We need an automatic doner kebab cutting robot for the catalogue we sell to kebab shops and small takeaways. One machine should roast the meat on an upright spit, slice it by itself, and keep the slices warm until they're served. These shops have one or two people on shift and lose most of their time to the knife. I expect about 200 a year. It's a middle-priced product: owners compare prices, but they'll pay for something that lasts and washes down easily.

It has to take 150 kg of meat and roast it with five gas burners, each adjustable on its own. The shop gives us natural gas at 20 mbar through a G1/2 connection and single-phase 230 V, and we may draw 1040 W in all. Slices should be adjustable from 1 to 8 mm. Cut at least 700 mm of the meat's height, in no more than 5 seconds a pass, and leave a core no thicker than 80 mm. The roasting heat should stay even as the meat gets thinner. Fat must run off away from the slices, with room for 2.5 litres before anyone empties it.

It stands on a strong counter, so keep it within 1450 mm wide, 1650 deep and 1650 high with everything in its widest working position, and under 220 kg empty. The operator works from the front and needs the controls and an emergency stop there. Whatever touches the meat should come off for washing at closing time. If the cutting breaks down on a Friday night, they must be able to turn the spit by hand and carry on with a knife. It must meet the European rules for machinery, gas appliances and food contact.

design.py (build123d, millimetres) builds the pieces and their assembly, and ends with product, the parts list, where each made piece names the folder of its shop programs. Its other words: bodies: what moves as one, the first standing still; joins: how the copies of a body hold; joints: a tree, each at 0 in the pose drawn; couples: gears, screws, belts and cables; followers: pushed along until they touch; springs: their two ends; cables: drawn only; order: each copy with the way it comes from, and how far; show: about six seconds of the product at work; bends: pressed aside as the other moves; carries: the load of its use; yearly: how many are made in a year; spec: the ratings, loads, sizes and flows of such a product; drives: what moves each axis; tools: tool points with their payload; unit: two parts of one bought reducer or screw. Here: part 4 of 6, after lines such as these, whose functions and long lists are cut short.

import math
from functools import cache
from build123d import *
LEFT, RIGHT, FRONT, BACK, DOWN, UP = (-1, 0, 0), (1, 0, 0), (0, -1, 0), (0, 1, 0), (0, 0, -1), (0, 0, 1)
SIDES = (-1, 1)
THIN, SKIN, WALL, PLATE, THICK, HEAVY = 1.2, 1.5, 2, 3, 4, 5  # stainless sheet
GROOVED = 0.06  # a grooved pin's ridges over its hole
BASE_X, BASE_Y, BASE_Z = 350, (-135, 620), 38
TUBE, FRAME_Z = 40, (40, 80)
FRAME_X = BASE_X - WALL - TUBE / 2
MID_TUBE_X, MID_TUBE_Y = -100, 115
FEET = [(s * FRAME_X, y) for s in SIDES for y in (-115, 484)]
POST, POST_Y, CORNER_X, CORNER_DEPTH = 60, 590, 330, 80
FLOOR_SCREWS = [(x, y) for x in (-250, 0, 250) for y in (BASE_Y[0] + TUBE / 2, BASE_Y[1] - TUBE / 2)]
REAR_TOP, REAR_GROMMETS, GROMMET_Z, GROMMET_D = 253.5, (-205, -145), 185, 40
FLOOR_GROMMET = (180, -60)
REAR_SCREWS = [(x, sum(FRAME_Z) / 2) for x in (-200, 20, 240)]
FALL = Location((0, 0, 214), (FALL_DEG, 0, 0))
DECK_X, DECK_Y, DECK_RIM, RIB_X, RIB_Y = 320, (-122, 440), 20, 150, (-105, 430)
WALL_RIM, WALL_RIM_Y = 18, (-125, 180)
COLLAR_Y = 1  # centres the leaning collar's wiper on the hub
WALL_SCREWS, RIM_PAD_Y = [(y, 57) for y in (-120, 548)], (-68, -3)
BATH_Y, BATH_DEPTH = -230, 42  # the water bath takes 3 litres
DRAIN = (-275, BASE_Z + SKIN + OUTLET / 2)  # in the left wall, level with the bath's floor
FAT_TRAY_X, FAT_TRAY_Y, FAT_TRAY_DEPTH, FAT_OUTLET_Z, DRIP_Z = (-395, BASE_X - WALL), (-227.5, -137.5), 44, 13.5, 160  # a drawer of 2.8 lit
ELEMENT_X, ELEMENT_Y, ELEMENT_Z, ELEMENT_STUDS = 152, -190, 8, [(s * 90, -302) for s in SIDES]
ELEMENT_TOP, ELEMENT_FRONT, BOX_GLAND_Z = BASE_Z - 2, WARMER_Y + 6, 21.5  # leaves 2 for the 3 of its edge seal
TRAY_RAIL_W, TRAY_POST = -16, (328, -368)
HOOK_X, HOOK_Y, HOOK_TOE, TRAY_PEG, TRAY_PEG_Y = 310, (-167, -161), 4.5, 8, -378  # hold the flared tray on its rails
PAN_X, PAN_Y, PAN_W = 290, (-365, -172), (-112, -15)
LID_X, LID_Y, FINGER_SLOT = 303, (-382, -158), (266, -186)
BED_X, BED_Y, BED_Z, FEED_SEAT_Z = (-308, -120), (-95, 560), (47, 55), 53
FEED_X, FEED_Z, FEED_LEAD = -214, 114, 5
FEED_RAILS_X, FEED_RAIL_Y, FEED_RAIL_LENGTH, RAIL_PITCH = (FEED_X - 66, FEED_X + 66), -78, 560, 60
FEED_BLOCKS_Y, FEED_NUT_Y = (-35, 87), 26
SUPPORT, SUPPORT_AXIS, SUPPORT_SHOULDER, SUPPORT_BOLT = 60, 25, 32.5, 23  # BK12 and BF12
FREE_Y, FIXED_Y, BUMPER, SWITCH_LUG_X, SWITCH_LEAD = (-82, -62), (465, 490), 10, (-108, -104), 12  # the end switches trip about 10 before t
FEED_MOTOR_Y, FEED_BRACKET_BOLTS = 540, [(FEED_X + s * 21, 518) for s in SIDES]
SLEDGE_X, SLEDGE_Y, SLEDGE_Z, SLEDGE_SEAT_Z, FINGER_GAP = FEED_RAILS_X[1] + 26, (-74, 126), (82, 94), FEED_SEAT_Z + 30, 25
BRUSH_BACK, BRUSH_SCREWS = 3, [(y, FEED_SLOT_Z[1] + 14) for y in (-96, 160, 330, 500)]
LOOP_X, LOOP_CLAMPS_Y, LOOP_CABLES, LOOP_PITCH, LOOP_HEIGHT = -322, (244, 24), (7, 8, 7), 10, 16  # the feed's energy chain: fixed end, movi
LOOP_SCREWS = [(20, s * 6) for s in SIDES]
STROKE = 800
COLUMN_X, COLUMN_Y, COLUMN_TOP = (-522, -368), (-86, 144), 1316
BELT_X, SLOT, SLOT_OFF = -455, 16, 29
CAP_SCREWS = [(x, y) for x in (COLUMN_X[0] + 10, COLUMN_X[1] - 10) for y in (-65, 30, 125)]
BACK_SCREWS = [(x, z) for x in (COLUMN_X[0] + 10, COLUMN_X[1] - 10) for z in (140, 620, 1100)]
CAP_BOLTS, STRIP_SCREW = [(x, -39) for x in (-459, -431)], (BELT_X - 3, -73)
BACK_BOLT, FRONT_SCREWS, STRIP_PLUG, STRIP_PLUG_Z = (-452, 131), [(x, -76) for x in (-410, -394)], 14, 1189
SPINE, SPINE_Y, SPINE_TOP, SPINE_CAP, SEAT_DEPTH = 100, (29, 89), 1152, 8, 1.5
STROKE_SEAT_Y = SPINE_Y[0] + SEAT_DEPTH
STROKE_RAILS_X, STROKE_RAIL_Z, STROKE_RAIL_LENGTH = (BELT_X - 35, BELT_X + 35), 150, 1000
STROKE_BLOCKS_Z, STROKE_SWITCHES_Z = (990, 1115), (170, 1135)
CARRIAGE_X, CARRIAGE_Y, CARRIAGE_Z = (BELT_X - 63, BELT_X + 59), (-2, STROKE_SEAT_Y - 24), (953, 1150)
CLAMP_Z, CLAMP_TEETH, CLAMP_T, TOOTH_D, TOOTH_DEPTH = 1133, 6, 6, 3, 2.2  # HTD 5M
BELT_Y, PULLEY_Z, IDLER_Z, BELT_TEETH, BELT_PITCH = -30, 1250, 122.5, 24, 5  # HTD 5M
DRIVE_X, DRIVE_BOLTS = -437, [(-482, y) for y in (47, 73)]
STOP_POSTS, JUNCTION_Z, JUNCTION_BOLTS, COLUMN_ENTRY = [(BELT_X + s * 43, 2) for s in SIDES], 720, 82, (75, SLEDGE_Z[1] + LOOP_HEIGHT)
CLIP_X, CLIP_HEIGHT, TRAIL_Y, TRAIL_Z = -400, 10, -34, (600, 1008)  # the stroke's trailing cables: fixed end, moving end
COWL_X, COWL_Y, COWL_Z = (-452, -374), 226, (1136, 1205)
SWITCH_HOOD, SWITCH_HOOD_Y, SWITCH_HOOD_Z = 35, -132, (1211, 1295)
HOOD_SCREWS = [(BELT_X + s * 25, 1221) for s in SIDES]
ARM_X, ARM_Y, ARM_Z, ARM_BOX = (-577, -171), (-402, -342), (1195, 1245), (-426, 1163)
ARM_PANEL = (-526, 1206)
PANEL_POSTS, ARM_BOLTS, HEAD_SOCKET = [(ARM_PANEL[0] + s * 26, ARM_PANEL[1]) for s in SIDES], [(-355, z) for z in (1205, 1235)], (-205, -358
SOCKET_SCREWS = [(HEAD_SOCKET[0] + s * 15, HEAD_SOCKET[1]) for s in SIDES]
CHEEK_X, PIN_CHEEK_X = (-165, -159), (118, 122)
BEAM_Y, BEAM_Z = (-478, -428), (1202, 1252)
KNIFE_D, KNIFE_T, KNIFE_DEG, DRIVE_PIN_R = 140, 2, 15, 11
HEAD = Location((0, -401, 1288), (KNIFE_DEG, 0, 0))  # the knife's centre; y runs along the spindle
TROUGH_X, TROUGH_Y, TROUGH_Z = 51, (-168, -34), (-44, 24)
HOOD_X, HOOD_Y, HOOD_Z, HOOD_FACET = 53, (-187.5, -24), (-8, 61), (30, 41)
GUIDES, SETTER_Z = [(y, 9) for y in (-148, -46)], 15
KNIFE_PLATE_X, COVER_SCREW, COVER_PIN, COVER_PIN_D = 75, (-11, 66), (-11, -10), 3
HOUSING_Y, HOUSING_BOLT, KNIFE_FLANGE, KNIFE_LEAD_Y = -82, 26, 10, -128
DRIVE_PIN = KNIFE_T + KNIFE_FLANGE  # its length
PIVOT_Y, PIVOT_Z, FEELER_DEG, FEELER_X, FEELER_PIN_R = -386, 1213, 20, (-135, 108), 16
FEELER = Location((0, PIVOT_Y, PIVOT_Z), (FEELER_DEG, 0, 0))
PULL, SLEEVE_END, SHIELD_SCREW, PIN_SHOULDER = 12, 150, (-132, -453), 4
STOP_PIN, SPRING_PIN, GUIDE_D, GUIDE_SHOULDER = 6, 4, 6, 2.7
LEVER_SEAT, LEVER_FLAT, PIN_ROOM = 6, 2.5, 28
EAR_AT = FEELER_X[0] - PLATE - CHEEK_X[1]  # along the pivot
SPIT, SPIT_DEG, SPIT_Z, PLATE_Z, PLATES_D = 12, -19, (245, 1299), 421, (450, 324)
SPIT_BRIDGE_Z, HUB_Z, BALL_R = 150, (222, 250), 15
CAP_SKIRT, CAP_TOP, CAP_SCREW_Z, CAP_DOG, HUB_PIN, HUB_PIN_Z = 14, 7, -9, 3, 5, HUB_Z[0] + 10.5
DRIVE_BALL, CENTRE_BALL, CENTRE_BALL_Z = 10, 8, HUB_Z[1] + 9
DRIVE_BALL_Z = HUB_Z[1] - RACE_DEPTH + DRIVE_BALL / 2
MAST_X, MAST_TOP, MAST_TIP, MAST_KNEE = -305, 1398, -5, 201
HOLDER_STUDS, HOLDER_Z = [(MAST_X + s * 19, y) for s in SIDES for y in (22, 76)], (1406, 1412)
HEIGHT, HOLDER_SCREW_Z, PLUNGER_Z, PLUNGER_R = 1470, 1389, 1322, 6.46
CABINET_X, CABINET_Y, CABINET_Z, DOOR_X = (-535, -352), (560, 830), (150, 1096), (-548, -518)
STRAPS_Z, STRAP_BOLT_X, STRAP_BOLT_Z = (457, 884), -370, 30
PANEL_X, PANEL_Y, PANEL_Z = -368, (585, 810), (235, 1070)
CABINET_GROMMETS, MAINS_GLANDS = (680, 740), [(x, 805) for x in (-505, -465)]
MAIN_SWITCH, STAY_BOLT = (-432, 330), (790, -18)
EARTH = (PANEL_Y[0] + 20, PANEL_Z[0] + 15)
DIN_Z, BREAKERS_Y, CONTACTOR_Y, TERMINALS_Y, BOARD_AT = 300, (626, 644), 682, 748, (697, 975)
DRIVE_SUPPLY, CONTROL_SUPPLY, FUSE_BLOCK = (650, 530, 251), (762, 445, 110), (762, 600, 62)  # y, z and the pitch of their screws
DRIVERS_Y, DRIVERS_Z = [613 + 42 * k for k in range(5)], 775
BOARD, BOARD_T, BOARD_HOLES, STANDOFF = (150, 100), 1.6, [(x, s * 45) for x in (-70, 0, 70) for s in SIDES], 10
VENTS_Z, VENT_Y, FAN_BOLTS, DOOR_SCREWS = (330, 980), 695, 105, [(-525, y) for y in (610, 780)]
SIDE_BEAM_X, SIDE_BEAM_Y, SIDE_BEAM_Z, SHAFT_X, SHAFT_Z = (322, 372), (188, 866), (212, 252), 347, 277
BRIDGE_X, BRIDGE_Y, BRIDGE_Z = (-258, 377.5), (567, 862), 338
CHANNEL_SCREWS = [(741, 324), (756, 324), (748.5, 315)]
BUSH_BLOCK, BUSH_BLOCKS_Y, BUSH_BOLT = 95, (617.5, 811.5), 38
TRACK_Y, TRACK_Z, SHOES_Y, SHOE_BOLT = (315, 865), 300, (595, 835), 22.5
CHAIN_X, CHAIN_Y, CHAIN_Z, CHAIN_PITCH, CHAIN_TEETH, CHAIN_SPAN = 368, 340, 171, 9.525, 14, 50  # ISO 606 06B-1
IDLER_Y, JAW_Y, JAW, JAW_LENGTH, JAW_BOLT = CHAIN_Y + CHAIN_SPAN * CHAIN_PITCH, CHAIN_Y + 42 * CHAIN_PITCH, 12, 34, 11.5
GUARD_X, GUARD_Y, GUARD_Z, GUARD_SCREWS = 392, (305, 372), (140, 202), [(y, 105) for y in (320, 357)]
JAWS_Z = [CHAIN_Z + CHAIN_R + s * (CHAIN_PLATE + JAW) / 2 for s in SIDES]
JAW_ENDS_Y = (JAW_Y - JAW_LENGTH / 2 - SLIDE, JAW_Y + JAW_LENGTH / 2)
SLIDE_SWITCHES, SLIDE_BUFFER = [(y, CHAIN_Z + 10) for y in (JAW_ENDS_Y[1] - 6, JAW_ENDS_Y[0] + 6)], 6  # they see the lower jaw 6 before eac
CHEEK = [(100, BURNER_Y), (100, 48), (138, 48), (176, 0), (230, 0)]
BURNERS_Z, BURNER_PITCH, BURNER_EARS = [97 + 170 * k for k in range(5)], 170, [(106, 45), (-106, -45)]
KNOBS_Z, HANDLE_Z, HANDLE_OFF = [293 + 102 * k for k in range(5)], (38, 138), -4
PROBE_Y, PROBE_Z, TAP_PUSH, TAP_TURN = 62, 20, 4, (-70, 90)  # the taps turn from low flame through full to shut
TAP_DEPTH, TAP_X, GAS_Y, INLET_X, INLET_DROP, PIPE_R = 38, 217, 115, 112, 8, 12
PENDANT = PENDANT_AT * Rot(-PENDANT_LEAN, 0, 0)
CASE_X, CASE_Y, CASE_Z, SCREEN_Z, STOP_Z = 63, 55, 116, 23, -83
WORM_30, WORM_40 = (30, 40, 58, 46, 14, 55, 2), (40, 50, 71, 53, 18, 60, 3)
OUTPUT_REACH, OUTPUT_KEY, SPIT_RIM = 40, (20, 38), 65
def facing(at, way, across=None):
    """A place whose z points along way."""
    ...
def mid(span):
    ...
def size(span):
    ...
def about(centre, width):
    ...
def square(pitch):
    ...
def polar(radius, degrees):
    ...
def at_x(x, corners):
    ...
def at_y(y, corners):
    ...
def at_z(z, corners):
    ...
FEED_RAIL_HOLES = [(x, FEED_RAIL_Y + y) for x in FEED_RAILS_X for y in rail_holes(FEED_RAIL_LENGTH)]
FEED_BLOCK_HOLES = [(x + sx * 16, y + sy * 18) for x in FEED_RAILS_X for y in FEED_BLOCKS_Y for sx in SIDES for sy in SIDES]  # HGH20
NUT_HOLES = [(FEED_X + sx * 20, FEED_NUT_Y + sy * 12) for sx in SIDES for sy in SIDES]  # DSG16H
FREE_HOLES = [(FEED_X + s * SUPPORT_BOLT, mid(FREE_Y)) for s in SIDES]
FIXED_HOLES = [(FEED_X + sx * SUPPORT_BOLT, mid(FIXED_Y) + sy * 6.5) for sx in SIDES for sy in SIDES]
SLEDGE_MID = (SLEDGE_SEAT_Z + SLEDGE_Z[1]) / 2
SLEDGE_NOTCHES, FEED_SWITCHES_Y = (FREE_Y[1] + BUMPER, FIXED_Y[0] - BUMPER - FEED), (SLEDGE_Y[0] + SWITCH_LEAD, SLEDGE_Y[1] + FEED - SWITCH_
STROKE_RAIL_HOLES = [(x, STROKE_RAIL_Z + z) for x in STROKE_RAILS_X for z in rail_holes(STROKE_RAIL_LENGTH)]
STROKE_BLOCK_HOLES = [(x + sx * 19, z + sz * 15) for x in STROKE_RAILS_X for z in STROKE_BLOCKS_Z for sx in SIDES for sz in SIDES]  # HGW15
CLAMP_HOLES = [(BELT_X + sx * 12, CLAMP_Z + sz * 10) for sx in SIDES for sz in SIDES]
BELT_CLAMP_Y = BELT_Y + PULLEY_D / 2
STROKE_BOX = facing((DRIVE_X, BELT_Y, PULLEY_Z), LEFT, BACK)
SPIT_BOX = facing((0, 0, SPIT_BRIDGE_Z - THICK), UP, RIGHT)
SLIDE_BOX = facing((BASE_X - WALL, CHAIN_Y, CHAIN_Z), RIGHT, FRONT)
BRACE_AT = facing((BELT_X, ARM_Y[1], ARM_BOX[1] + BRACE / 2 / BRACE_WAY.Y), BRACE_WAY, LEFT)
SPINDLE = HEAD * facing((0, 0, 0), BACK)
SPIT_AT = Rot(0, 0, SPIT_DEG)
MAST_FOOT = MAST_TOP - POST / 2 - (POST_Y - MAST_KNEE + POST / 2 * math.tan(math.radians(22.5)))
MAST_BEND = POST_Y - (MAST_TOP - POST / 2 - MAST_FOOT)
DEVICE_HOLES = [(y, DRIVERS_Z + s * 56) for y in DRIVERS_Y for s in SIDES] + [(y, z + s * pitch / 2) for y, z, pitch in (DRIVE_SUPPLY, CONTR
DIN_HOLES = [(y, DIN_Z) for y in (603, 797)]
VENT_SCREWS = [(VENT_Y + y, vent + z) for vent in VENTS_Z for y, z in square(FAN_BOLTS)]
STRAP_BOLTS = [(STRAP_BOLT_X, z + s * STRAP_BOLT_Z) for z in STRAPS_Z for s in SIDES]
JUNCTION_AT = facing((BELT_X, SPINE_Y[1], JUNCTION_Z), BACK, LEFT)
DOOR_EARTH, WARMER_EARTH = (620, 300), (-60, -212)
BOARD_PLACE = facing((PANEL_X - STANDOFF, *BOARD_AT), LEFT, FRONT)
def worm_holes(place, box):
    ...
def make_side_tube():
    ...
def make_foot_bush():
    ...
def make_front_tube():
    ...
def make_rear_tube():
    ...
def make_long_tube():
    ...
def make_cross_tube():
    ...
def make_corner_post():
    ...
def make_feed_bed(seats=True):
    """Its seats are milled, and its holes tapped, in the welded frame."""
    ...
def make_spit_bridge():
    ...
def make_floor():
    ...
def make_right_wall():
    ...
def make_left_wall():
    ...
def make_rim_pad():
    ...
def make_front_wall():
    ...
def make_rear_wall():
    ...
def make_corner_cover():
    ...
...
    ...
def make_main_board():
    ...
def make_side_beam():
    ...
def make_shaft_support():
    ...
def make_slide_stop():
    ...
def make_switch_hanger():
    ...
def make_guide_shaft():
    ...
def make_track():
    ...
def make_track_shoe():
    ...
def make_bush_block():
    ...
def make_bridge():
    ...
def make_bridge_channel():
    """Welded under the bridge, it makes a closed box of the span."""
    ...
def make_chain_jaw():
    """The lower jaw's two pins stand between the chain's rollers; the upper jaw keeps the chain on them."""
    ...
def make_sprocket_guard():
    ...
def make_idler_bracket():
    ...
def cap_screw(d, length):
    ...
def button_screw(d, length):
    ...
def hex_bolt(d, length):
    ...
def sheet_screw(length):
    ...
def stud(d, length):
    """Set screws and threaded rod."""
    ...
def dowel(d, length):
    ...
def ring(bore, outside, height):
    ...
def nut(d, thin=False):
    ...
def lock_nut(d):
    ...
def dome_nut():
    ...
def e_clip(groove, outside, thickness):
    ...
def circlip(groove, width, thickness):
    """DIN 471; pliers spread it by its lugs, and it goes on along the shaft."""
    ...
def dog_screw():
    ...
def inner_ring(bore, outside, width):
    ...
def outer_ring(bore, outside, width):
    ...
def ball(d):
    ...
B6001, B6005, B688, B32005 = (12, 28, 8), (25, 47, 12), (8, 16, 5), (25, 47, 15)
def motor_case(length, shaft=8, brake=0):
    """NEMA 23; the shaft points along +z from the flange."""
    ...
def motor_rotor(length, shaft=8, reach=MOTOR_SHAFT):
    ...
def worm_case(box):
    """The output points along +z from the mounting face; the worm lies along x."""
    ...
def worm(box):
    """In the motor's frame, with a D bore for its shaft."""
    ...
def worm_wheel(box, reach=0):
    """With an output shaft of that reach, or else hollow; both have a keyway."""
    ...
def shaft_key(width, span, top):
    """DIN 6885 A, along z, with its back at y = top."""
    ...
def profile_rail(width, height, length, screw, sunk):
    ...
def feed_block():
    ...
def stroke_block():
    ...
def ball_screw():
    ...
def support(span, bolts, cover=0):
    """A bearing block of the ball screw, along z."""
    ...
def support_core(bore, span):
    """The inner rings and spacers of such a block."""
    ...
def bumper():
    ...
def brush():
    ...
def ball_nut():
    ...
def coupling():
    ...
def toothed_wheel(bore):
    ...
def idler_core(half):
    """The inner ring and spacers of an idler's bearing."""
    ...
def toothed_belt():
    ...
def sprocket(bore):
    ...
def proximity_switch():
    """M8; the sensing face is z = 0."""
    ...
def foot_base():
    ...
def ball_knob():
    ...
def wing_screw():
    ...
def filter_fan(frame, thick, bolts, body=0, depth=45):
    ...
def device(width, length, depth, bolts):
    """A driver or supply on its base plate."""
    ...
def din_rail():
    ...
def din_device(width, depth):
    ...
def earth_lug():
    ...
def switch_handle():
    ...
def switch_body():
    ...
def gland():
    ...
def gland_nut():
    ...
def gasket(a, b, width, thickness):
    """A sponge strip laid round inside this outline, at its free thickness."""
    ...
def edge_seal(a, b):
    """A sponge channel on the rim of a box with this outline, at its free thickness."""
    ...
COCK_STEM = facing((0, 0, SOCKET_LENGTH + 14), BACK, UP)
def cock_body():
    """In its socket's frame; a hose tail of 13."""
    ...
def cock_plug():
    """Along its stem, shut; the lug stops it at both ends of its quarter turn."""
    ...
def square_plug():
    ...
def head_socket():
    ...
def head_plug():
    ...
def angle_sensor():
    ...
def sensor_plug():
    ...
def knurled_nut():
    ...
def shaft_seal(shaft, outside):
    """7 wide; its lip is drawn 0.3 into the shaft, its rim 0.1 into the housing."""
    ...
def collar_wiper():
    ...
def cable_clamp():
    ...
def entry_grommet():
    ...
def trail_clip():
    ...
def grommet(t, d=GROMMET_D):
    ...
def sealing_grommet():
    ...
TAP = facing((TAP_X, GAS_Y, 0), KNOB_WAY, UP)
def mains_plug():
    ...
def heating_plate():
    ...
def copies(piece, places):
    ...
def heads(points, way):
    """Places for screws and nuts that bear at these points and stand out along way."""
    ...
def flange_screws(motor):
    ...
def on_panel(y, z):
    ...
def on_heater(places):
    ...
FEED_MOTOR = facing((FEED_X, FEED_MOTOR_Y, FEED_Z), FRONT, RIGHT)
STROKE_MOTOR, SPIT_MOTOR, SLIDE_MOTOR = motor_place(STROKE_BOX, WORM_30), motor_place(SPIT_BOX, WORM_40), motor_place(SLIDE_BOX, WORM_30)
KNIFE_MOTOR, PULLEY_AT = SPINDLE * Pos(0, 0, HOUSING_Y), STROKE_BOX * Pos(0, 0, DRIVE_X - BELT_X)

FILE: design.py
PIVOT, PIN = facing((CHEEK_X[1], PIVOT_Y, PIVOT_Z), RIGHT), facing((PIN_CHEEK_X[0], PIVOT_Y, PIVOT_Z), RIGHT)
SPRING_AT, SETTER = PIVOT * Pos(0, 0, 4), HEAD * facing((0, HOOD_Y[0] - WALL, SETTER_Z), FRONT)
BUSH_PLACES = [Pos(SHAFT_X, y, SHAFT_Z) * Rot(0, 0, 180 * k) for k, y in enumerate(BUSH_BLOCKS_Y)]
RADIANTS, TAPS = on_heater([Pos(0, 0, z) for z in BURNERS_Z]), on_heater([Pos(0, 0, z) * TAP for z in KNOBS_Z])
PIPES, STOP = on_heater([Pos(TAP_X - 26, GAS_Y, z) for z in KNOBS_Z]), PENDANT * facing((0, 0, STOP_Z), FRONT)
BOX_GLAND, PLUGS_AT = facing((0, ELEMENT_Y, BOX_GLAND_Z), BACK), [facing((x, y - 65, 18.5), FRONT) for x, y in MAINS_GLANDS]
LOOP_CLAMPS = [Pos(LOOP_X, y, z) for y, z in zip(LOOP_CLAMPS_Y, (GROMMET_Z - LOOP_HEIGHT, SLEDGE_Z[1]))]
CLIPS = [facing((CLIP_X, SPINE_Y[1] + THICK, TRAIL_Z[0]), BACK), facing((CLIP_X, TRAIL_Y + CLIP_HEIGHT / 2, TRAIL_Z[1]), FRONT)]
EARTHS = [on_panel(*EARTH), facing((DOOR_X[0] + THIN, *DOOR_EARTH), RIGHT), Pos(*WARMER_EARTH, ELEMENT_Z + THIN)]
GUIDE_PLACES = [HEAD * facing((s * TROUGH_X, y, z), (s, 0, 0)) for s in SIDES for y, z in GUIDES]
CAP_SCREW_PLACES = [SPIT_AT * facing((s * 21, 0, HUB_Z[1] + CAP_SCREW_Z), (s, 0, 0)) for s in SIDES]
SWITCH_AT, STAY_BOLTS = facing((MAIN_SWITCH[0], CABINET_Y[1], MAIN_SWITCH[1]), BACK), [(STAY_BOLT[0], z + STAY_BOLT[1]) for z in STRAPS_Z]
DRAINS = [facing(at, LEFT, FRONT) for at in ((-BASE_X, *DRAIN), (FAT_TRAY_X[0], mid(FAT_TRAY_Y), BASE_Z + SKIN + FAT_OUTLET_Z))]
FEED_AXIS, FEED_SWITCH_X, SLIDE_SWITCH_X = facing((FEED_X, 0, FEED_Z), BACK, LEFT), SLEDGE_X + 1.5, BRIDGE_X[1] - PLATE - JAW - 1.5
FIXED_SPAN, LEVER_AT = (FIXED_Y[0], FIXED_Y[1] + 5), FEELER * Pos(FEELER_X[0] - PLATE, 0, 0)
SOCKET_AT, SENSOR_AT = facing((*HEAD_SOCKET, ARM_Z[0]), DOWN), PIVOT * Pos(0, 0, -34.5)
DRIVE_BALLS, PROBES = [SPIT_AT * Pos(s * BALL_R, 0, DRIVE_BALL_Z) for s in SIDES], on_heater([Pos(CHEEK[0][0], PROBE_Y, z + PROBE_Z) for z in BURNERS_Z])

if __name__ == "__main__":
    assembly = Compound(children=[
        # Base frame
        *copies(make_side_tube(), [facing((s * FRAME_X, BASE_Y[0], mid(FRAME_Z)), BACK, LEFT) for s in SIDES]),  # Side tube
        *copies(make_foot_bush(), [Pos(x, y, BASE_Z) for x, y in FEET]),  # Foot bush
        facing((0, BASE_Y[0] + TUBE / 2, mid(FRAME_Z)), RIGHT) * make_front_tube(),  # Front tube-1
        facing((0, BASE_Y[1] - TUBE / 2, mid(FRAME_Z)), RIGHT) * make_rear_tube(),  # Rear tube-1
        facing((MID_TUBE_X, BASE_Y[0] + TUBE, mid(FRAME_Z)), BACK) * make_long_tube(),  # Long tube-1
        facing((MID_TUBE_X + TUBE / 2, MID_TUBE_Y, mid(FRAME_Z)), RIGHT) * make_cross_tube(),  # Cross tube-1
        Pos(CORNER_X, POST_Y + (CORNER_DEPTH - POST) / 2, FRAME_Z[0]) * make_corner_post(),  # Corner post-1
        Location() * make_feed_bed(),  # Feed bed-1
        Location() * make_spit_bridge(),  # Spit bridge-1
        Pos(0, 0, FRAME_Z[0]) * make_floor(),  # Floor-1
        *copies(sheet_screw(13), heads(at_z(FRAME_Z[0] - THIN, FLOOR_SCREWS), DOWN)),  # Floor screw
        facing((*FLOOR_GROMMET, FRAME_Z[0] - THIN), DOWN) * grommet(THIN),  # Floor grommet-1
        *copies(foot_base(), [Pos(x, y, 0) for x, y in FEET]),  # Foot base
        *copies(stud(12, 62), [Pos(x, y, 70) for x, y in FEET]),  # Foot stem
        *copies(nut(12, thin=True), heads(at_z(BASE_Z, FEET), DOWN)),  # Foot nut

        # Skins, deck, warmer and trays
        Location() * make_right_wall(),  # Right wall-1
        Location() * make_left_wall(),  # Left wall-1
        *copies(sheet_screw(9.5), heads(at_x(BASE_X, WALL_SCREWS), RIGHT) + heads(at_x(-BASE_X - BRUSH_BACK, BRUSH_SCREWS), LEFT) + heads(at_z(ARM_Z[0] - 3, SOCKET_SCREWS), DOWN) + heads(at_x(BRIDGE_X[1], CHANNEL_SCREWS), RIGHT)),  # Sheet screw
        FALL * Pos(0, 0, WALL_RIM) * make_rim_pad(),  # Rim pad-1
        Location() * make_front_wall(),  # Front wall-1
        Location() * make_rear_wall(),  # Rear wall-1
        Location() * make_rear_sill(),  # Rear sill-1
        Pos(0, 0, REAR_TOP - SKIN) * make_corner_cover(),  # Corner cover-1
        *copies(sheet_screw(13), heads(at_y(BASE_Y[1] + SKIN, REAR_SCREWS), BACK)),  # Rear screw
        *copies(grommet(SKIN), heads([(x, BASE_Y[1] + SKIN, GROMMET_Z) for x in REAR_GROMMETS], BACK)),  # Base grommet
        FALL * facing((0, DECK_Y[1] - 55, -THIN - 10), RIGHT) * make_deck_bearer(),  # Deck bearer-1
        FALL * make_deck(),  # Deck-1
        *copies(make_deck_rib(), [FALL * facing((s * RIB_X, RIB_Y[0], 6), BACK, LEFT) for s in SIDES]),  # Deck rib
        FALL * Pos(0, COLLAR_Y, 0) * make_deck_collar(),  # Deck collar-1
        FALL * Pos(0, COLLAR_Y, 0) * collar_wiper(),  # Collar wiper-1
        Location() * make_warmer_pan(),  # Warmer pan-1
        Pos(0, BATH_Y, BASE_Z + SKIN) * make_bath_wall(),  # Bath wall-1
        *copies(make_drain_socket(), DRAINS),  # Drain socket
        *copies(cock_body(), DRAINS),  # Drain cock
        *copies(cock_plug(), [place * COCK_STEM for place in DRAINS]),  # Cock plug
        Location() * make_drip_lip(),  # Drip lip-1
        Pos(0, 0, BASE_Z + SKIN) * make_fat_tray(),  # Fat tray-1
        *copies(hex_bolt(5, 35), heads(at_z(BASE_Z + SKIN, ELEMENT_STUDS), UP)),  # Element bolt
        Pos(0, 0, BASE_Z) * heating_plate(),  # Heating plate-1
        *copies(nut(5), heads(at_z(BASE_Z - 8, ELEMENT_STUDS), DOWN)),  # Element nut
        Location() * make_element_box(),  # Element box-1
        Pos(0, 0, ELEMENT_TOP) * edge_seal(about(0, 2 * ELEMENT_X), (ELEMENT_FRONT, ELEMENT_Y)),  # Box gasket-1
        *copies(nut(5, thin=True), heads(at_z(ELEMENT_Z + THIN, ELEMENT_STUDS), UP) + heads(at_z(ELEMENT_Z, ELEMENT_STUDS), DOWN)),  # Box nut
        FALL * make_right_tray_rail(),  # Right tray rail-1
        FALL * make_left_tray_rail(),  # Left tray rail-1
        *copies(make_rail_post(), [Pos(s * TRAY_POST[0], TRAY_POST[1], BASE_Z + SKIN) for s in SIDES]),  # Rail post
        FALL * make_meat_pan(),  # Meat pan-1
        FALL * Pos(0, mid(PAN_Y), PAN_W[0] + 1) * make_strainer(),  # Strainer-1
        *copies(make_pan_lid(), [FALL * Location((-LID_X / 2, 0, PAN_W[1] + THIN), (0, 180, 0)), FALL * Pos(LID_X / 2, 0, PAN_W[1])]),  # Pan lid
        FALL * make_flared_tray(),  # Flared tray-1
        *copies(make_tray_hook(), [FALL * Pos(s * HOOK_X, 0, 0) for s in SIDES]),  # Tray hook
        *copies(make_tray_peg(), [FALL * Pos(s * HOOK_X, TRAY_PEG_Y, PAN_W[1]) for s in SIDES]),  # Tray peg

        # Feed axis
        *copies(profile_rail(20, 17.5, FEED_RAIL_LENGTH, 5, 8.5), [facing((x, FEED_RAIL_Y, FEED_SEAT_Z), BACK, LEFT) for x in FEED_RAILS_X]),  # Feed rail
        *copies(cap_screw(5, 16), heads(at_z(FEED_SEAT_Z + 9, FEED_RAIL_HOLES), UP)),  # Feed rail screw
        *copies(feed_block(), [facing((x, y, FEED_SEAT_Z), BACK, LEFT) for x in FEED_RAILS_X for y in FEED_BLOCKS_Y]),  # Feed block
        *copies(cap_screw(5, 16), heads(at_z(SLEDGE_Z[1], FEED_BLOCK_HOLES), UP)),  # Feed block screw
        Location() * make_pillow(),  # Pillow-1
        Location() * make_front_pillow(),  # Front pillow-1
        FEED_AXIS * support(FIXED_Y, FIXED_HOLES, size(FIXED_SPAN) - size(FIXED_Y)),  # Fixed support-1
        FEED_AXIS * support_core(12, FIXED_SPAN),  # Fixed core-1
        FEED_AXIS * Pos(0, 0, FIXED_SPAN[1]) * nut(12, thin=True),  # Support nut-1
        FEED_AXIS * support(FREE_Y, FREE_HOLES),  # Free support-1
        FEED_AXIS * support_core(10, FREE_Y),  # Free core-1
        *copies(cap_screw(6, 75), heads(at_z(FEED_Z - SUPPORT_AXIS + SUPPORT_SHOULDER, FREE_HOLES + FIXED_HOLES), UP)),  # Pillow screw

        *copies(make_switch_lug(), [Pos(SWITCH_LUG_X[0], y, FRAME_Z[1]) for y in FEED_SWITCHES_Y]),  # Switch lug
        *copies(proximity_switch(), heads([(FEED_SWITCH_X, y, SLEDGE_MID) for y in FEED_SWITCHES_Y], LEFT)),  # Feed switch
        *copies(nut(8, thin=True), [facing((x, y, SLEDGE_MID), (s, 0, 0)) for s, x in zip(SIDES, SWITCH_LUG_X) for y in FEED_SWITCHES_Y]),  # Feed switch nut
        *copies(bumper(), [facing((FEED_X, y, SLEDGE_MID), way) for y, way in zip(SLEDGE_NOTCHES, (FRONT, BACK))]),  # Feed buffer
        FEED_AXIS * ball_screw(),  # Ball screw-1
        facing((FEED_X, FEED_NUT_Y, FEED_Z), BACK, LEFT) * ball_nut(),  # Ball nut-1
        *copies(cap_screw(5, 50), heads(at_z(FEED_Z + 20, NUT_HOLES), UP)),  # Nut screw
        facing((FEED_X, 505, FEED_Z), BACK, LEFT) * coupling(),  # Coupling-1
        *copies(stud(4, 8), [Pos(FEED_X, 511, FEED_Z + 12.5), Pos(FEED_X, 529, FEED_Z + 11.5)]),  # Coupling screw
        Location() * make_feed_bracket(),  # Feed bracket-1
        *copies(cap_screw(6, 10), heads(at_z(FEED_SEAT_Z + THICK, FEED_BRACKET_BOLTS), UP)),  # Feed bracket screw
        FEED_MOTOR * motor_case(76),  # Feed motor-1
        FEED_MOTOR * motor_rotor(76),  # Feed rotor-1
        *copies(cap_screw(4, 10), flange_screws(FEED_MOTOR)),  # Feed motor screw
        LOOP_CLAMPS[0] * make_cable_shelf(),  # Cable shelf-1
        LOOP_CLAMPS[0] * cable_clamp(),  # Base cable clamp-1
        *copies(cap_screw(4, 30), [LOOP_CLAMPS[0] * Pos(x, y, LOOP_HEIGHT + 7) for x, y in LOOP_SCREWS]),  # Base clamp screw
        Pos(-BASE_X, 0, 0) * brush(),  # Brush-1

        # Column
        LOOP_CLAMPS[1] * cable_clamp(),  # Sledge cable clamp-1
        *copies(cap_screw(4, 30), [LOOP_CLAMPS[1] * Pos(x, y, LOOP_HEIGHT + 7) for x, y in LOOP_SCREWS]),  # Sledge clamp screw
        Pos(COLUMN_X[1], 0, 0) * entry_grommet(),  # Entry grommet-1
        Location() * make_cable_duct(),  # Cable duct-1
        *copies(make_cable_lug(), CLIPS),  # Cable lug
        *copies(trail_clip(), CLIPS),  # Cable clip
        *copies(cap_screw(4, 14), [place * Pos(0, 0, CLIP_HEIGHT) for place in CLIPS]),  # Clip screw
        Location() * make_sledge(),  # Sledge-1
        Pos(BELT_X, mid(SPINE_Y), 0) * make_spine(),  # Spine-1
        Pos(0, 0, SPINE_TOP) * make_spine_cap(),  # Spine cap-1
        Pos(BELT_X + 12, BELT_Y, IDLER_Z) * make_idler_lug(),  # Idler lug-1
        *copies(make_stop_post(), [Pos(x, y, 0) for x, y in STOP_POSTS]),  # Stop post
        *copies(stud(10, 3), [Pos(x, y, CARRIAGE_Z[0] - STROKE) for x, y in STOP_POSTS]),  # Stroke buffer
        JUNCTION_AT * device(80, 70, 28, JUNCTION_BOLTS),  # Junction box-1
        *copies(cap_screw(4, 8), [JUNCTION_AT * Pos(0, s * JUNCTION_BOLTS / 2, 2) for s in SIDES]),  # Junction screw
        *copies(profile_rail(15, 15, STROKE_RAIL_LENGTH, 4, 5.3), [facing((x, STROKE_SEAT_Y, STROKE_RAIL_Z), UP, LEFT) for x in STROKE_RAILS_X]),  # Stroke rail
        *copies(cap_screw(4, 16), heads(at_y(STROKE_SEAT_Y - 9.7, STROKE_RAIL_HOLES), FRONT)),  # Stroke rail screw
        *copies(proximity_switch(), heads([(BELT_X, CARRIAGE_Y[1] + 1.5, z) for z in STROKE_SWITCHES_Z], FRONT)),  # Stroke switch
        *copies(nut(8, thin=True), heads([(BELT_X, SPINE_Y[0], z) for z in STROKE_SWITCHES_Z], FRONT)),  # Stroke switch nut
        Location() * make_drive_bracket(),  # Drive bracket-1
        Pos(0, 0, COLUMN_TOP) * make_cap_block(),  # Cap block-1
        *copies(cap_screw(8, 16), heads(at_z(SPINE_TOP + SPINE_CAP + 5, DRIVE_BOLTS), UP)),  # Drive bolt
        STROKE_BOX * worm_case(WORM_30),  # Stroke gearbox-1
        STROKE_MOTOR * worm(WORM_30),  # Stroke worm-1
        STROKE_BOX * worm_wheel(WORM_30, OUTPUT_REACH),  # Stroke worm wheel-1
        *copies(button_screw(6, 16), heads([c + Vector(LEFT) * 5 for c in worm_holes(STROKE_BOX, WORM_30)], LEFT)),  # Stroke gearbox screw
        STROKE_MOTOR * motor_case(112, brake=45),  # Stroke motor-1
        STROKE_MOTOR * motor_rotor(112),  # Stroke rotor-1
        *copies(cap_screw(4, 12), flange_screws(STROKE_MOTOR)),  # Stroke motor screw
        PULLEY_AT * toothed_wheel(WORM_30[4]),  # Drive pulley-1
        *copies(shaft_key(5, OUTPUT_KEY, 9), [STROKE_BOX, SLIDE_BOX]),  # Output key
        PULLEY_AT * facing((0, 14, 15.5), BACK) * stud(5, 5),  # Pulley screw-1
        facing((BELT_X, BELT_Y, IDLER_Z), LEFT, BACK) * toothed_wheel(16.06),  # Idler pulley-1
        facing((BELT_X, BELT_Y, IDLER_Z), LEFT, BACK) * idler_core(12),  # Idler core-1
        facing((BELT_X + 18, BELT_Y, IDLER_Z), RIGHT) * hex_bolt(8, 40),  # Idler bolt-1
        facing((BELT_X - 12, BELT_Y, IDLER_Z), LEFT) * lock_nut(8),  # Idler nut-1
        facing((BELT_X, BELT_Y, (PULLEY_Z + IDLER_Z) / 2), LEFT, UP) * toothed_belt(),  # Belt-1
        Location() * make_right_skin(),  # Right skin-1
        Location() * make_left_skin(),  # Left skin-1
        Location() * make_middle_strip(),  # Middle strip-1
        Pos(BELT_X, COLUMN_Y[0], STRIP_PLUG_Z) * square_plug(),  # Strip plug-1
        *copies(make_slot_seal(), [Pos(BELT_X + s * off, COLUMN_Y[0] + t, 112) for off, t in ((SLOT_OFF - 10, THICK), (SLOT_OFF + 10, SKIN)) for s in SIDES]),  # Slot seal
        Location() * make_hood_bracket(),  # Hood bracket-1
        Location() * make_pulley_hood(),  # Pulley hood-1
        *copies(sheet_screw(9.5), heads(at_y(SWITCH_HOOD_Y, HOOD_SCREWS), FRONT)),  # Hood screw
        Pos(0, COLUMN_Y[1], 0) * make_column_back(),  # Column back-1
        Pos(0, 0, COLUMN_TOP) * make_back_lug(),  # Back lug-1
        facing((mid(COWL_X), COLUMN_Y[1], mid(COWL_Z) - 10), FRONT) * grommet(SKIN, 12),  # Back grommet-1
        Location() * make_motor_cowl(),  # Motor cowl-1
        *copies(make_cowl_cheek(), [Pos(x, 0, 0) for x in (COWL_X[0], COWL_X[1] - THIN)]),  # Cowl cheek
        *copies(sheet_screw(9.5), heads(at_y(COLUMN_Y[1] + SKIN, BACK_SCREWS), BACK)),  # Back screw
        facing((mid(COWL_X), COWL_Y, mid(COWL_Z)), BACK) * filter_fan(40, 12, 32),  # Cowl fan-1
        *copies(sheet_screw(19), heads([(mid(COWL_X) + s * 16, COWL_Y + 12, mid(COWL_Z) + s * 16) for s in SIDES], BACK)),  # Cowl fan screw
        *copies(sheet_screw(19), heads(at_z(SLEDGE_Z[0], CAP_SCREWS), DOWN)),  # Skin screw
        Pos(0, 0, COLUMN_TOP) * make_column_cap(),  # Column cap-1
        *copies(sheet_screw(13), heads(at_z(COLUMN_TOP + PLATE, CAP_SCREWS + FRONT_SCREWS), UP)),  # Cap screw
        facing((*STRIP_SCREW, SLEDGE_Z[0]), DOWN) * button_screw(4, 16),  # Strip screw-1
        Pos(*STRIP_SCREW, COLUMN_TOP + PLATE) * button_screw(4, 8),  # Strip top screw-1
        *copies(hex_bolt(6, 12), heads(at_z(COLUMN_TOP + PLATE, CAP_BOLTS + [BACK_BOLT]), UP)),  # Cap bolt

        # Carriage and arm
        Location() * make_carriage_plate(),  # Carriage plate-1
        *copies(stroke_block(), [facing((x, STROKE_SEAT_Y, z), UP, LEFT) for x in STROKE_RAILS_X for z in STROKE_BLOCKS_Z]),  # Stroke block
        *copies(cap_screw(4, 14), heads(at_y(CARRIAGE_Y[1] + 7, STROKE_BLOCK_HOLES), BACK)),  # Stroke block screw
        Pos(BELT_X + SLOT_OFF - THICK / 2, 0, 0) * make_bracket_side(),  # Bracket side-1
        Pos(BELT_X - SLOT_OFF - THICK / 2, 0, 0) * make_left_bracket_side(),  # Left bracket side-1
        Location() * make_bracket_nose(),  # Bracket nose-1
        Pos(BELT_X, CARRIAGE_Y[0], CLAMP_Z) * make_belt_pad(),  # Belt pad-1
        Pos(BELT_X, BELT_CLAMP_Y, CLAMP_Z) * make_belt_clamp(),  # Belt clamp-1
        *copies(cap_screw(4, 20), heads(at_y(BELT_CLAMP_Y - CLAMP_T, CLAMP_HOLES), FRONT)),  # Clamp screw
        BRACE_AT * make_brace(),  # Brace-1
        Location() * make_arm(),  # Arm-1
        Pos(0, ARM_Y[1], 0) * make_arm_back(),  # Arm back-1
        Location() * make_arm_floor(),  # Arm floor-1
        Pos(ARM_PANEL[0], ARM_Y[0], ARM_PANEL[1]) * make_arm_panel(),  # Arm panel-1
        *copies(make_panel_post(), heads(at_y(ARM_Y[0], PANEL_POSTS), BACK)),  # Panel post
        *copies(button_screw(4, 10), heads(at_y(ARM_Y[1], PANEL_POSTS), BACK)),  # Panel screw
        SOCKET_AT * head_socket(),  # Head socket-1
        SOCKET_AT * head_plug(),  # Head plug-1
        Pos(ARM_X[1], 0, 0) * make_arm_end(),  # Arm end-1
        facing((ARM_PANEL[0], ARM_Y[1], ARM_PANEL[1]), BACK) * filter_fan(40, 12, 32),  # Arm fan-1
        *copies(sheet_screw(19), heads([(ARM_PANEL[0] + s * 16, ARM_Y[1] + 12, ARM_PANEL[1] + s * 16) for s in SIDES], BACK)),  # Arm fan screw

        # Cradle, feeler and shield
        Pos(CHEEK_X[0], 0, 0) * make_left_cheek(),  # Left cheek-1
        Pos(PIN_CHEEK_X[0], 0, 0) * make_right_cheek(),  # Right cheek-1
        facing((0, mid(BEAM_Y), mid(BEAM_Z)), RIGHT) * make_left_beam(),  # Left beam-1
        *copies(make_beam_cap(), [Pos(x, 0, 0) for x in (-TROUGH_X - PLATE, TROUGH_X)]),  # Beam cap
        facing((0, mid(BEAM_Y), mid(BEAM_Z)), RIGHT) * make_right_beam(),  # Right beam-1
        HEAD * make_trough(),  # Trough-1
        HEAD * facing((0, TROUGH_Y[0], SETTER_Z), FRONT) * make_setter_nut(),  # Setter nut-1
        *copies(cap_screw(6, 12), heads(at_x(CHEEK_X[1], ARM_BOLTS), RIGHT)),  # Cradle screw
        *copies(make_guide_screw(), GUIDE_PLACES),  # Guide screw
        *copies(ring(6.4, 12, 0.5), [place * Pos(0, 0, GUIDE_SHOULDER - 0.5) for place in GUIDE_PLACES]),  # Guide spring
        PIVOT * make_pivot_sleeve(),  # Pivot sleeve-1
        *copies(outer_ring(*B688), [PIVOT * Pos(0, 0, z) for z in (-5, -26)]),  # Pivot outer ring
        *copies(inner_ring(*B688), [PIVOT * Pos(0, 0, z) for z in (-5, -26)]),  # Pivot inner ring
        PIVOT * Rot(0, 0, FEELER_DEG) * make_feeler_pivot(),  # Feeler pivot-1
        PIVOT * Pos(0, 0, -26.82) * circlip(7.6, 1.5, 0.8),  # Pivot clip-1
        PIVOT * Pos(0, 0, -33) * dowel(6, 3),  # Sensor magnet-1
        SENSOR_AT * angle_sensor(),  # Angle sensor-1
        SENSOR_AT * sensor_plug(),  # Sensor plug-1
        PIVOT * facing((11, 0, -43), RIGHT) * stud(3, 3),  # Sensor screw-1
        facing((CHEEK_X[0], PIVOT_Y - FEELER_PIN_R, PIVOT_Z), RIGHT) * dowel(STOP_PIN + GROOVED, 28),  # Stop pin-1
        SPRING_AT * make_feeler_spring(),  # Feeler spring-1
        LEVER_AT * make_feeler_lever(),  # Feeler lever-1
        LEVER_AT * Pos(-HEAVY / 2, 0, LEVER_FLAT + 8) * stud(3, 8),  # Lever screw-1
        PIVOT * Pos(0, 0, EAR_AT + PLATE) * knurled_nut(),  # Feeler nut-1
        FEELER * make_feeler_bar(),  # Feeler bar-1
        LEVER_AT * make_drive_ear(),  # Drive ear-1
        FEELER * Pos(FEELER_X[1], 0, 0) * make_pin_ear(),  # Pin ear-1
        facing((FEELER_X[0], PIVOT_Y, PIVOT_Z - FEELER_PIN_R), LEFT) * dowel(SPRING_PIN + GROOVED, 14),  # Spring pin-1
        Location() * make_splash_shield(),  # Splash shield-1
        Location() * make_shield_clip(),  # Shield clip-1
        Pos(*SHIELD_SCREW, BEAM_Z[0]) * make_shield_pad(),  # Shield pad-1
        PIN * make_pin_sleeve(),  # Pin sleeve-1
        PIN * make_pull_pin(),  # Pull pin-1
        PIN * Pos(0, 0, PIN_SHOULDER) * make_pin_spring(),  # Pin spring-1
        PIN * Pos(0, 0, SLEEVE_END - PIN_CHEEK_X[0]) * lock_nut(6),  # Pin nut-1
        PIN * Pos(0, 0, 46) * ball_knob(),  # Ball knob-1

        # Cutting unit
        HEAD * make_motor_hood(),  # Motor hood-1
        HEAD * Pos(0, HOOD_Y[0], 0) * make_hood_end(),  # Hood end-1
        HEAD * make_knife_plate(),  # Knife plate-1
        *copies(dowel(COVER_PIN_D + GROOVED, 6), [HEAD * facing((s * (KNIFE_PLATE_X - THICK), *COVER_PIN), (s, 0, 0)) for s in SIDES]),  # Cover pin
        HEAD * make_knife_cover(),  # Knife cover-1
        *copies(make_thumbscrew(), [*[HEAD * facing((s * (KNIFE_PLATE_X + THIN), *COVER_SCREW), (s, 0, 0)) for s in SIDES], facing((*SHIELD_SCREW, BEAM_Z[0] - THICK - SKIN), DOWN)]),  # Thumbscrew
        SETTER * make_thickness_screw(),  # Thickness screw-1
        SETTER * Pos(0, 0, -2.88) * e_clip(6, 12, 0.7),  # Thickness clip-1
        SPINDLE * make_spindle_housing(),  # Spindle housing-1
        *copies(button_screw(4, 12), [HEAD * place for place in heads(at_y(HOOD_Y[1] + THICK, [polar(HOUSING_BOLT, a) for a in (90, 200, 340)]), BACK)]),  # Housing screw
        SPINDLE * Pos(0, 0, -30) * shaft_seal(16, 28),  # Spindle seal-1
        *copies(outer_ring(*B6001), [SPINDLE * Pos(0, 0, z) for z in (-41, -59)]),  # Spindle outer ring
        *copies(inner_ring(*B6001), [SPINDLE * Pos(0, 0, z) for z in (-41, -59)]),  # Spindle inner ring
        SPINDLE * make_spindle(),  # Spindle-1
        SPINDLE * Pos(0, 0, -60.02) * circlip(11.5, 1.7, 1),  # Spindle clip-1
        SPINDLE * facing((0, 5.675, -72), BACK) * stud(3, 3),  # Spindle screw-1
        *copies(dowel(4 + GROOVED, DRIVE_PIN), [SPINDLE * Pos(DRIVE_PIN_R, 0, -DRIVE_PIN), *[SPIT_AT * place for place in heads(at_z(SPIT_Z[0] + SEAT_TOP, SEAT_PINS), DOWN)]]),  # Drive pin
        SPINDLE * make_knife(),  # Knife-1
        SPINDLE * make_knife_screw(),  # Knife screw-1
        KNIFE_MOTOR * motor_case(70, 6.35),  # Knife motor-1
        KNIFE_MOTOR * motor_rotor(70, 6.35, 16),  # Knife rotor-1
        *copies(cap_screw(4, 12), flange_screws(KNIFE_MOTOR)),  # Knife motor screw

        # Spit and mast
        SPIT_BOX * worm_case(WORM_40),  # Spit gearbox-1
        SPIT_MOTOR * worm(WORM_40),  # Spit worm-1
        SPIT_BOX * SPIT_AT * worm_wheel(WORM_40),  # Spit worm wheel-1
        SPIT_MOTOR * motor_case(76),  # Spit motor-1
        SPIT_MOTOR * motor_rotor(76),  # Spit rotor-1
        *copies(cap_screw(4, 12), flange_screws(SPIT_MOTOR)),  # Spit motor screw
        Pos(0, 0, SPIT_BRIDGE_Z) * make_spit_housing(),  # Spit housing-1
        *copies(cap_screw(6, 20), heads(at_z(SPIT_BRIDGE_Z + 8, square(WORM_40[3])), UP)),  # Spit housing screw
        Pos(0, 0, SPIT_BRIDGE_Z) * outer_ring(*B6005),  # Spit outer ring-1
        Pos(0, 0, SPIT_BRIDGE_Z) * inner_ring(*B6005),  # Spit inner ring-1
        Pos(0, 0, SPIT_BRIDGE_Z + 46) * outer_ring(*B32005),  # Thrust cup-1
        Pos(0, 0, SPIT_BRIDGE_Z + 46) * inner_ring(*B32005),  # Thrust cone-1
        Pos(0, 0, SPIT_BRIDGE_Z + 62.5) * shaft_seal(32, 47),  # Spit seal-1
        SPIT_AT * make_spit_shaft(),  # Spit shaft-1
        SPIT_AT * shaft_key(6, KEY_Z, 11.5),  # Spit key-1
        Pos(0, 0, SHAFT_FOOT + 0.3) * make_shaft_washer(),  # Shaft washer-1
        facing((0, 0, SHAFT_FOOT + 0.3 - PLATE), DOWN) * cap_screw(8, 16),  # Shaft screw-1
        SPIT_AT * Pos(0, 0, HUB_Z[0]) * make_hub(),  # Hub-1
        SPIT_AT * facing((0, -22.5, HUB_PIN_Z), BACK) * dowel(HUB_PIN + GROOVED, 45),  # Hub pin-1
        SPIT_AT * Pos(0, 0, HUB_Z[1]) * make_hub_cap(),  # Hub cap-1
        *copies(dog_screw(), CAP_SCREW_PLACES),  # Hub cap screw
        *copies(ball(DRIVE_BALL), DRIVE_BALLS),  # Drive ball
        Pos(0, 0, CENTRE_BALL_Z) * ball(CENTRE_BALL),  # Centre ball-1
        SPIT_AT * Pos(0, 0, INSERT_Z) * make_seat_insert(),  # Seat insert-1
        SPIT_AT * Pos(0, 0, SPIT_Z[0]) * make_spit_seat(),  # Spit seat-1
        Pos(0, 0, SPIT_Z[0] + SEAT_TOP - 5) * make_spit_tube(),  # Spit tube-1
        SPIT_AT * Pos(0, 0, PLATE_Z) * make_spit_flange(),  # Spit flange-1
        SPIT_AT * Pos(0, 0, SPIT_Z[0] + SEAT_TOP) * make_spit_bar(),  # Spit bar-1
        Pos(0, 0, SPIT_Z[1]) * make_spit_tip(),  # Spit tip-1
        SPIT_AT * Pos(0, 0, PLATE_Z) * Rot(0, 0, 180) * make_large_plate(),  # Large plate-1
        SPIT_AT * Pos(0, 0, PLATE_Z + PLATE) * make_small_plate(),  # Small plate-1
        Pos(MAST_X, POST_Y, 0) * make_mast_post(),  # Mast post-1
        facing((MAST_X, POST_Y, MAST_FOOT), (0, -1, 1)) * make_mast_slope(),  # Mast slope-1
        facing((MAST_X, MAST_BEND, MAST_TOP - POST / 2), FRONT) * make_mast_top(),  # Mast top-1
        facing((MAST_X, MAST_TIP + 12, MAST_TOP - POST / 2), (0, *polar(1, 202.5))) * make_mast_cap(),  # Mast cap-1
        Pos(0, 0, MAST_TOP) * make_holder_pad(),  # Holder pad-1
        *copies(stud(8, 25), [Pos(x, y, MAST_TOP + 25) for x, y in HOLDER_STUDS]),  # Holder stud
        Pos(0, 0, HOLDER_Z[0]) * make_holder_plate(),  # Holder plate-1
        *copies(make_stud_strip(), [Pos(x, 0, HOLDER_Z[1]) for x, _ in HOLDER_STUDS[::2]]),  # Stud strip
        *copies(dome_nut(), heads(at_z(HOLDER_Z[1] + WALL, HOLDER_STUDS), UP)),  # Dome nut
        Location() * make_holder_sleeve(),  # Holder sleeve-1
        Location() * make_plunger(),  # Plunger-1
        Pos(0, 0, PLUNGER_Z) * ring(8, 10.06, 12),  # Plunger bush-1
        facing((PLUNGER_R, 0, HOLDER_SCREW_Z), RIGHT, (0, 2, 1)) * wing_screw(),  # Wing screw-1

        # Cabinet
        *copies(make_cabinet_strap(), [Pos(0, CABINET_Y[0], z) for z in STRAPS_Z]),  # Cabinet strap
        *copies(make_cabinet_stay(), [Pos(0, 0, z) for z in STRAPS_Z]),  # Cabinet stay
        *copies(hex_bolt(8, 12), heads(at_x(CABINET_X[1] + PLATE, STAY_BOLTS), RIGHT)),  # Stay bolt
        *copies(nut(8), heads(at_x(CABINET_X[1] - THIN, STAY_BOLTS), LEFT)),  # Stay nut
        Location() * make_cabinet(),  # Cabinet-1
        Pos(0, 0, CABINET_Z[1] - SKIN) * make_cabinet_top(),  # Cabinet top-1
        Pos(0, 0, CABINET_Z[0]) * make_cabinet_floor(),  # Cabinet floor-1
        Location() * make_mounting_panel(),  # Mounting panel-1
        *copies(hex_bolt(8, 16), heads(at_y(CABINET_Y[0] - THICK, STRAP_BOLTS), FRONT)),  # Cabinet bolt
        *copies(nut(8), heads(at_y(CABINET_Y[0] + THIN, STRAP_BOLTS), BACK)),  # Cabinet nut
        Location() * make_cabinet_door(),  # Cabinet door-1
        facing((DOOR_X[0] + THIN, 0, 0), RIGHT) * gasket(CABINET_Y, CABINET_Z, 10, 16),  # Door gasket-1
        *copies(sheet_screw(9.5), heads(at_z(CABINET_Z[1] + THIN, DOOR_SCREWS), UP) + heads(at_z(CABINET_Z[0] - THIN, DOOR_SCREWS), DOWN)),  # Door screw
        facing((DOOR_X[0], VENT_Y, VENTS_Z[0]), LEFT) * filter_fan(120, 8, FAN_BOLTS, 91),  # Cabinet fan-1
        facing((DOOR_X[0], VENT_Y, VENTS_Z[1]), LEFT) * filter_fan(120, 8, FAN_BOLTS, 91, 15),  # Exit filter-1
        *copies(sheet_screw(16), heads(at_x(DOOR_X[0] - 8, VENT_SCREWS), LEFT)),  # Cabinet fan screw
        *copies(sealing_grommet(), heads([(CABINET_X[1], y, GROMMET_Z) for y in CABINET_GROMMETS], RIGHT)),  # Cabinet grommet
        *copies(gland(), heads(at_z(CABINET_Z[0], MAINS_GLANDS), DOWN) + [BOX_GLAND]),  # Gland
        *copies(gland_nut(), heads(at_z(CABINET_Z[0] + SKIN, MAINS_GLANDS), UP) + [BOX_GLAND * facing((0, 0, -THIN), DOWN)]),  # Gland nut
        *copies(mains_plug(), PLUGS_AT),  # Mains plug
        SWITCH_AT * switch_handle(),  # Switch handle-1
        SWITCH_AT * Pos(0, 0, -THIN) * switch_body(),  # Switch body-1
        *copies(device(34, 100, 75, 112), [on_panel(y, DRIVERS_Z) for y in DRIVERS_Y[:4]]),  # Stepper driver
        on_panel(DRIVERS_Y[4], DRIVERS_Z) * device(34, 100, 75, 112),  # Knife driver-1
        on_panel(*DRIVE_SUPPLY[:2]) * device(115, 240, 41, DRIVE_SUPPLY[2]),  # Drive supply-1
        on_panel(*CONTROL_SUPPLY[:2]) * device(82, 97, 30, CONTROL_SUPPLY[2]),  # Control supply-1
        on_panel(*FUSE_BLOCK[:2]) * device(60, 50, 30, FUSE_BLOCK[2]),  # Fuse block-1
        *copies(sheet_screw(9.5), heads(at_x(PANEL_X - 2, DEVICE_HOLES), LEFT)),  # Device screw
        on_panel(mid([y for y, _ in DIN_HOLES]), DIN_Z) * din_rail(),  # Top-hat rail-1
        *copies(sheet_screw(9.5), heads(at_x(PANEL_X - 1, DIN_HOLES), LEFT)),  # Rail screw
        *copies(dowel(4, 10), [place * Pos(0, 0, -t) for place, t in zip(EARTHS, (WALL, THIN, THIN))]),  # Earth stud
        *copies(ring(4.3, 8, 0.8), EARTHS),  # Earth lock washer
        *copies(earth_lug(), [place * Pos(0, 0, 0.8) for place in EARTHS]),  # Earth lug
        *copies(nut(4), [place * Pos(0, 0, 1.6) for place in EARTHS]),  # Earth nut
        *copies(din_device(18, 75), [on_panel(y, DIN_Z) for y in BREAKERS_Y]),  # Breaker
        on_panel(CONTACTOR_Y, DIN_Z) * din_device(45, 80),  # Contactor-1
        on_panel(TERMINALS_Y, DIN_Z) * din_device(72, 45),  # Terminals-1
        *copies(ring(3, 4.2, STANDOFF + WALL), [BOARD_PLACE * Pos(x, y, -STANDOFF - WALL) for x, y in BOARD_HOLES]),  # Board spacer
        BOARD_PLACE * make_main_board(),  # Main board-1
        *copies(cap_screw(3, 6), [BOARD_PLACE * Pos(x, y, BOARD_T) for x, y in BOARD_HOLES]),  # Board screw

        # Heater slide
        facing((mid(SIDE_BEAM_X), SIDE_BEAM_Y[0], mid(SIDE_BEAM_Z)), BACK, LEFT) * make_side_beam(),  # Side beam-1
        *copies(make_shaft_support(), [Pos(0, y, 0) for y in (SIDE_BEAM_Y[0] - 6, SIDE_BEAM_Y[1])]),  # Shaft support
        facing((SHAFT_X, SIDE_BEAM_Y[0], SHAFT_Z), BACK) * make_guide_shaft(),  # Guide shaft-1
        *copies(button_screw(8, 20), [facing((SHAFT_X, SIDE_BEAM_Y[0] - 6, SHAFT_Z), FRONT), facing((SHAFT_X, SIDE_BEAM_Y[1] + 6, SHAFT_Z), BACK)]),  # Guide shaft screw
        Pos(BASE_X, 0, 0) * make_switch_hanger(),  # Switch hanger-1
        *copies(proximity_switch(), heads(at_x(SLIDE_SWITCH_X, SLIDE_SWITCHES), RIGHT)),  # Slide switch
        *copies(nut(8, thin=True), heads(at_x(BASE_X - WALL, SLIDE_SWITCHES), LEFT) + heads(at_x(BASE_X, SLIDE_SWITCHES), RIGHT)),  # Slide switch nut
        facing((0, JAW_ENDS_Y[0] - SLIDE_BUFFER - 6, SIDE_BEAM_Z[0] - 6), RIGHT) * make_slide_stop(),  # Slide stop-1

        *copies(stud(10, SLIDE_BUFFER), heads([(SHAFT_X + 16, SIDE_BEAM_Y[1], SHAFT_Z - 13), (CHAIN_X, JAW_ENDS_Y[0], SIDE_BEAM_Z[0] - 7)], BACK)),  # Slide buffer
        facing((MAST_X + POST / 2 + 5, TRACK_Y[0], TRACK_Z), BACK, LEFT) * make_track(),  # Track-1
        *copies(make_track_shoe(), [Pos(BRIDGE_X[0], y, TRACK_Z) for y in SHOES_Y]),  # Track shoe
        *copies(cap_screw(5, 16), heads([(BRIDGE_X[0] + PLATE, y, TRACK_Z + s * SHOE_BOLT) for y in SHOES_Y for s in SIDES], RIGHT)),  # Shoe screw
        *copies(make_bush_block(), BUSH_PLACES),  # Bush block
        *copies(ring(20.04, 31.96, 80), [place * facing((0, -BUSH_BLOCK / 2, 0), BACK) for place in BUSH_PLACES]),  # Ball bushing
        *copies(stud(4, 6), [place * facing((0, 0, -21.98), DOWN) for place in BUSH_PLACES]),  # Bushing screw
        Location() * make_bridge(),  # Bridge-1
        Location() * make_bridge_channel(),  # Bridge channel-1
        *copies(hex_bolt(6, 16), heads([(SHAFT_X, y + s * BUSH_BOLT, BRIDGE_Z) for y in BUSH_BLOCKS_Y for s in SIDES], UP)),  # Bridge bolt
        *copies(make_chain_jaw(), [facing((BRIDGE_X[1] - PLATE, JAW_Y, z), BACK) for z in JAWS_Z]),  # Chain jaw
        *copies(dowel(3.03, 20), [Pos(CHAIN_X, JAW_Y + s * CHAIN_PITCH / 2, JAWS_Z[0] - JAW / 2) for s in SIDES]),  # Chain pin
        *copies(button_screw(5, 12), heads([(BRIDGE_X[1], JAW_Y + s * JAW_BOLT, z) for z in JAWS_Z for s in SIDES], RIGHT)),  # Jaw screw
        SLIDE_BOX * worm_case(WORM_30),  # Slide gearbox-1
        SLIDE_MOTOR * worm(WORM_30),  # Slide worm-1
        SLIDE_BOX * worm_wheel(WORM_30, OUTPUT_REACH),  # Slide worm wheel-1
        *copies(button_screw(6, 12), heads([c + Vector(RIGHT) * WALL for c in worm_holes(SLIDE_BOX, WORM_30)], RIGHT)),  # Slide gearbox screw
        SLIDE_MOTOR * motor_case(56),  # Slide motor-1
        SLIDE_MOTOR * motor_rotor(56),  # Slide rotor-1
        *copies(cap_screw(4, 12), flange_screws(SLIDE_MOTOR)),  # Slide motor screw
        facing((CHAIN_X, CHAIN_Y, CHAIN_Z), RIGHT, FRONT) * sprocket(WORM_30[4]),  # Drive sprocket-1
        facing((CHAIN_X + 12, CHAIN_Y, CHAIN_Z - 14), DOWN) * stud(5, 5),  # Sprocket screw-1
        Location() * make_idler_bracket(),  # Idler bracket-1
        facing((CHAIN_X, IDLER_Y, CHAIN_Z), RIGHT) * sprocket(16.06),  # Idler sprocket-1
        facing((CHAIN_X, IDLER_Y, CHAIN_Z), RIGHT) * idler_core(12),  # Sprocket core-1
        facing((CHAIN_X + 16, IDLER_Y, CHAIN_Z), RIGHT) * button_screw(8, 40),  # Sprocket bolt-1
        facing((CHAIN_X - 12, IDLER_Y, CHAIN_Z), LEFT) * lock_nut(8),  # Sprocket nut-1
        Location() * make_sprocket_guard(),  # Sprocket guard-1
        *copies(sheet_screw(9.5), heads(at_x(BASE_X + THIN, GUARD_SCREWS), RIGHT)),  # Guard screw
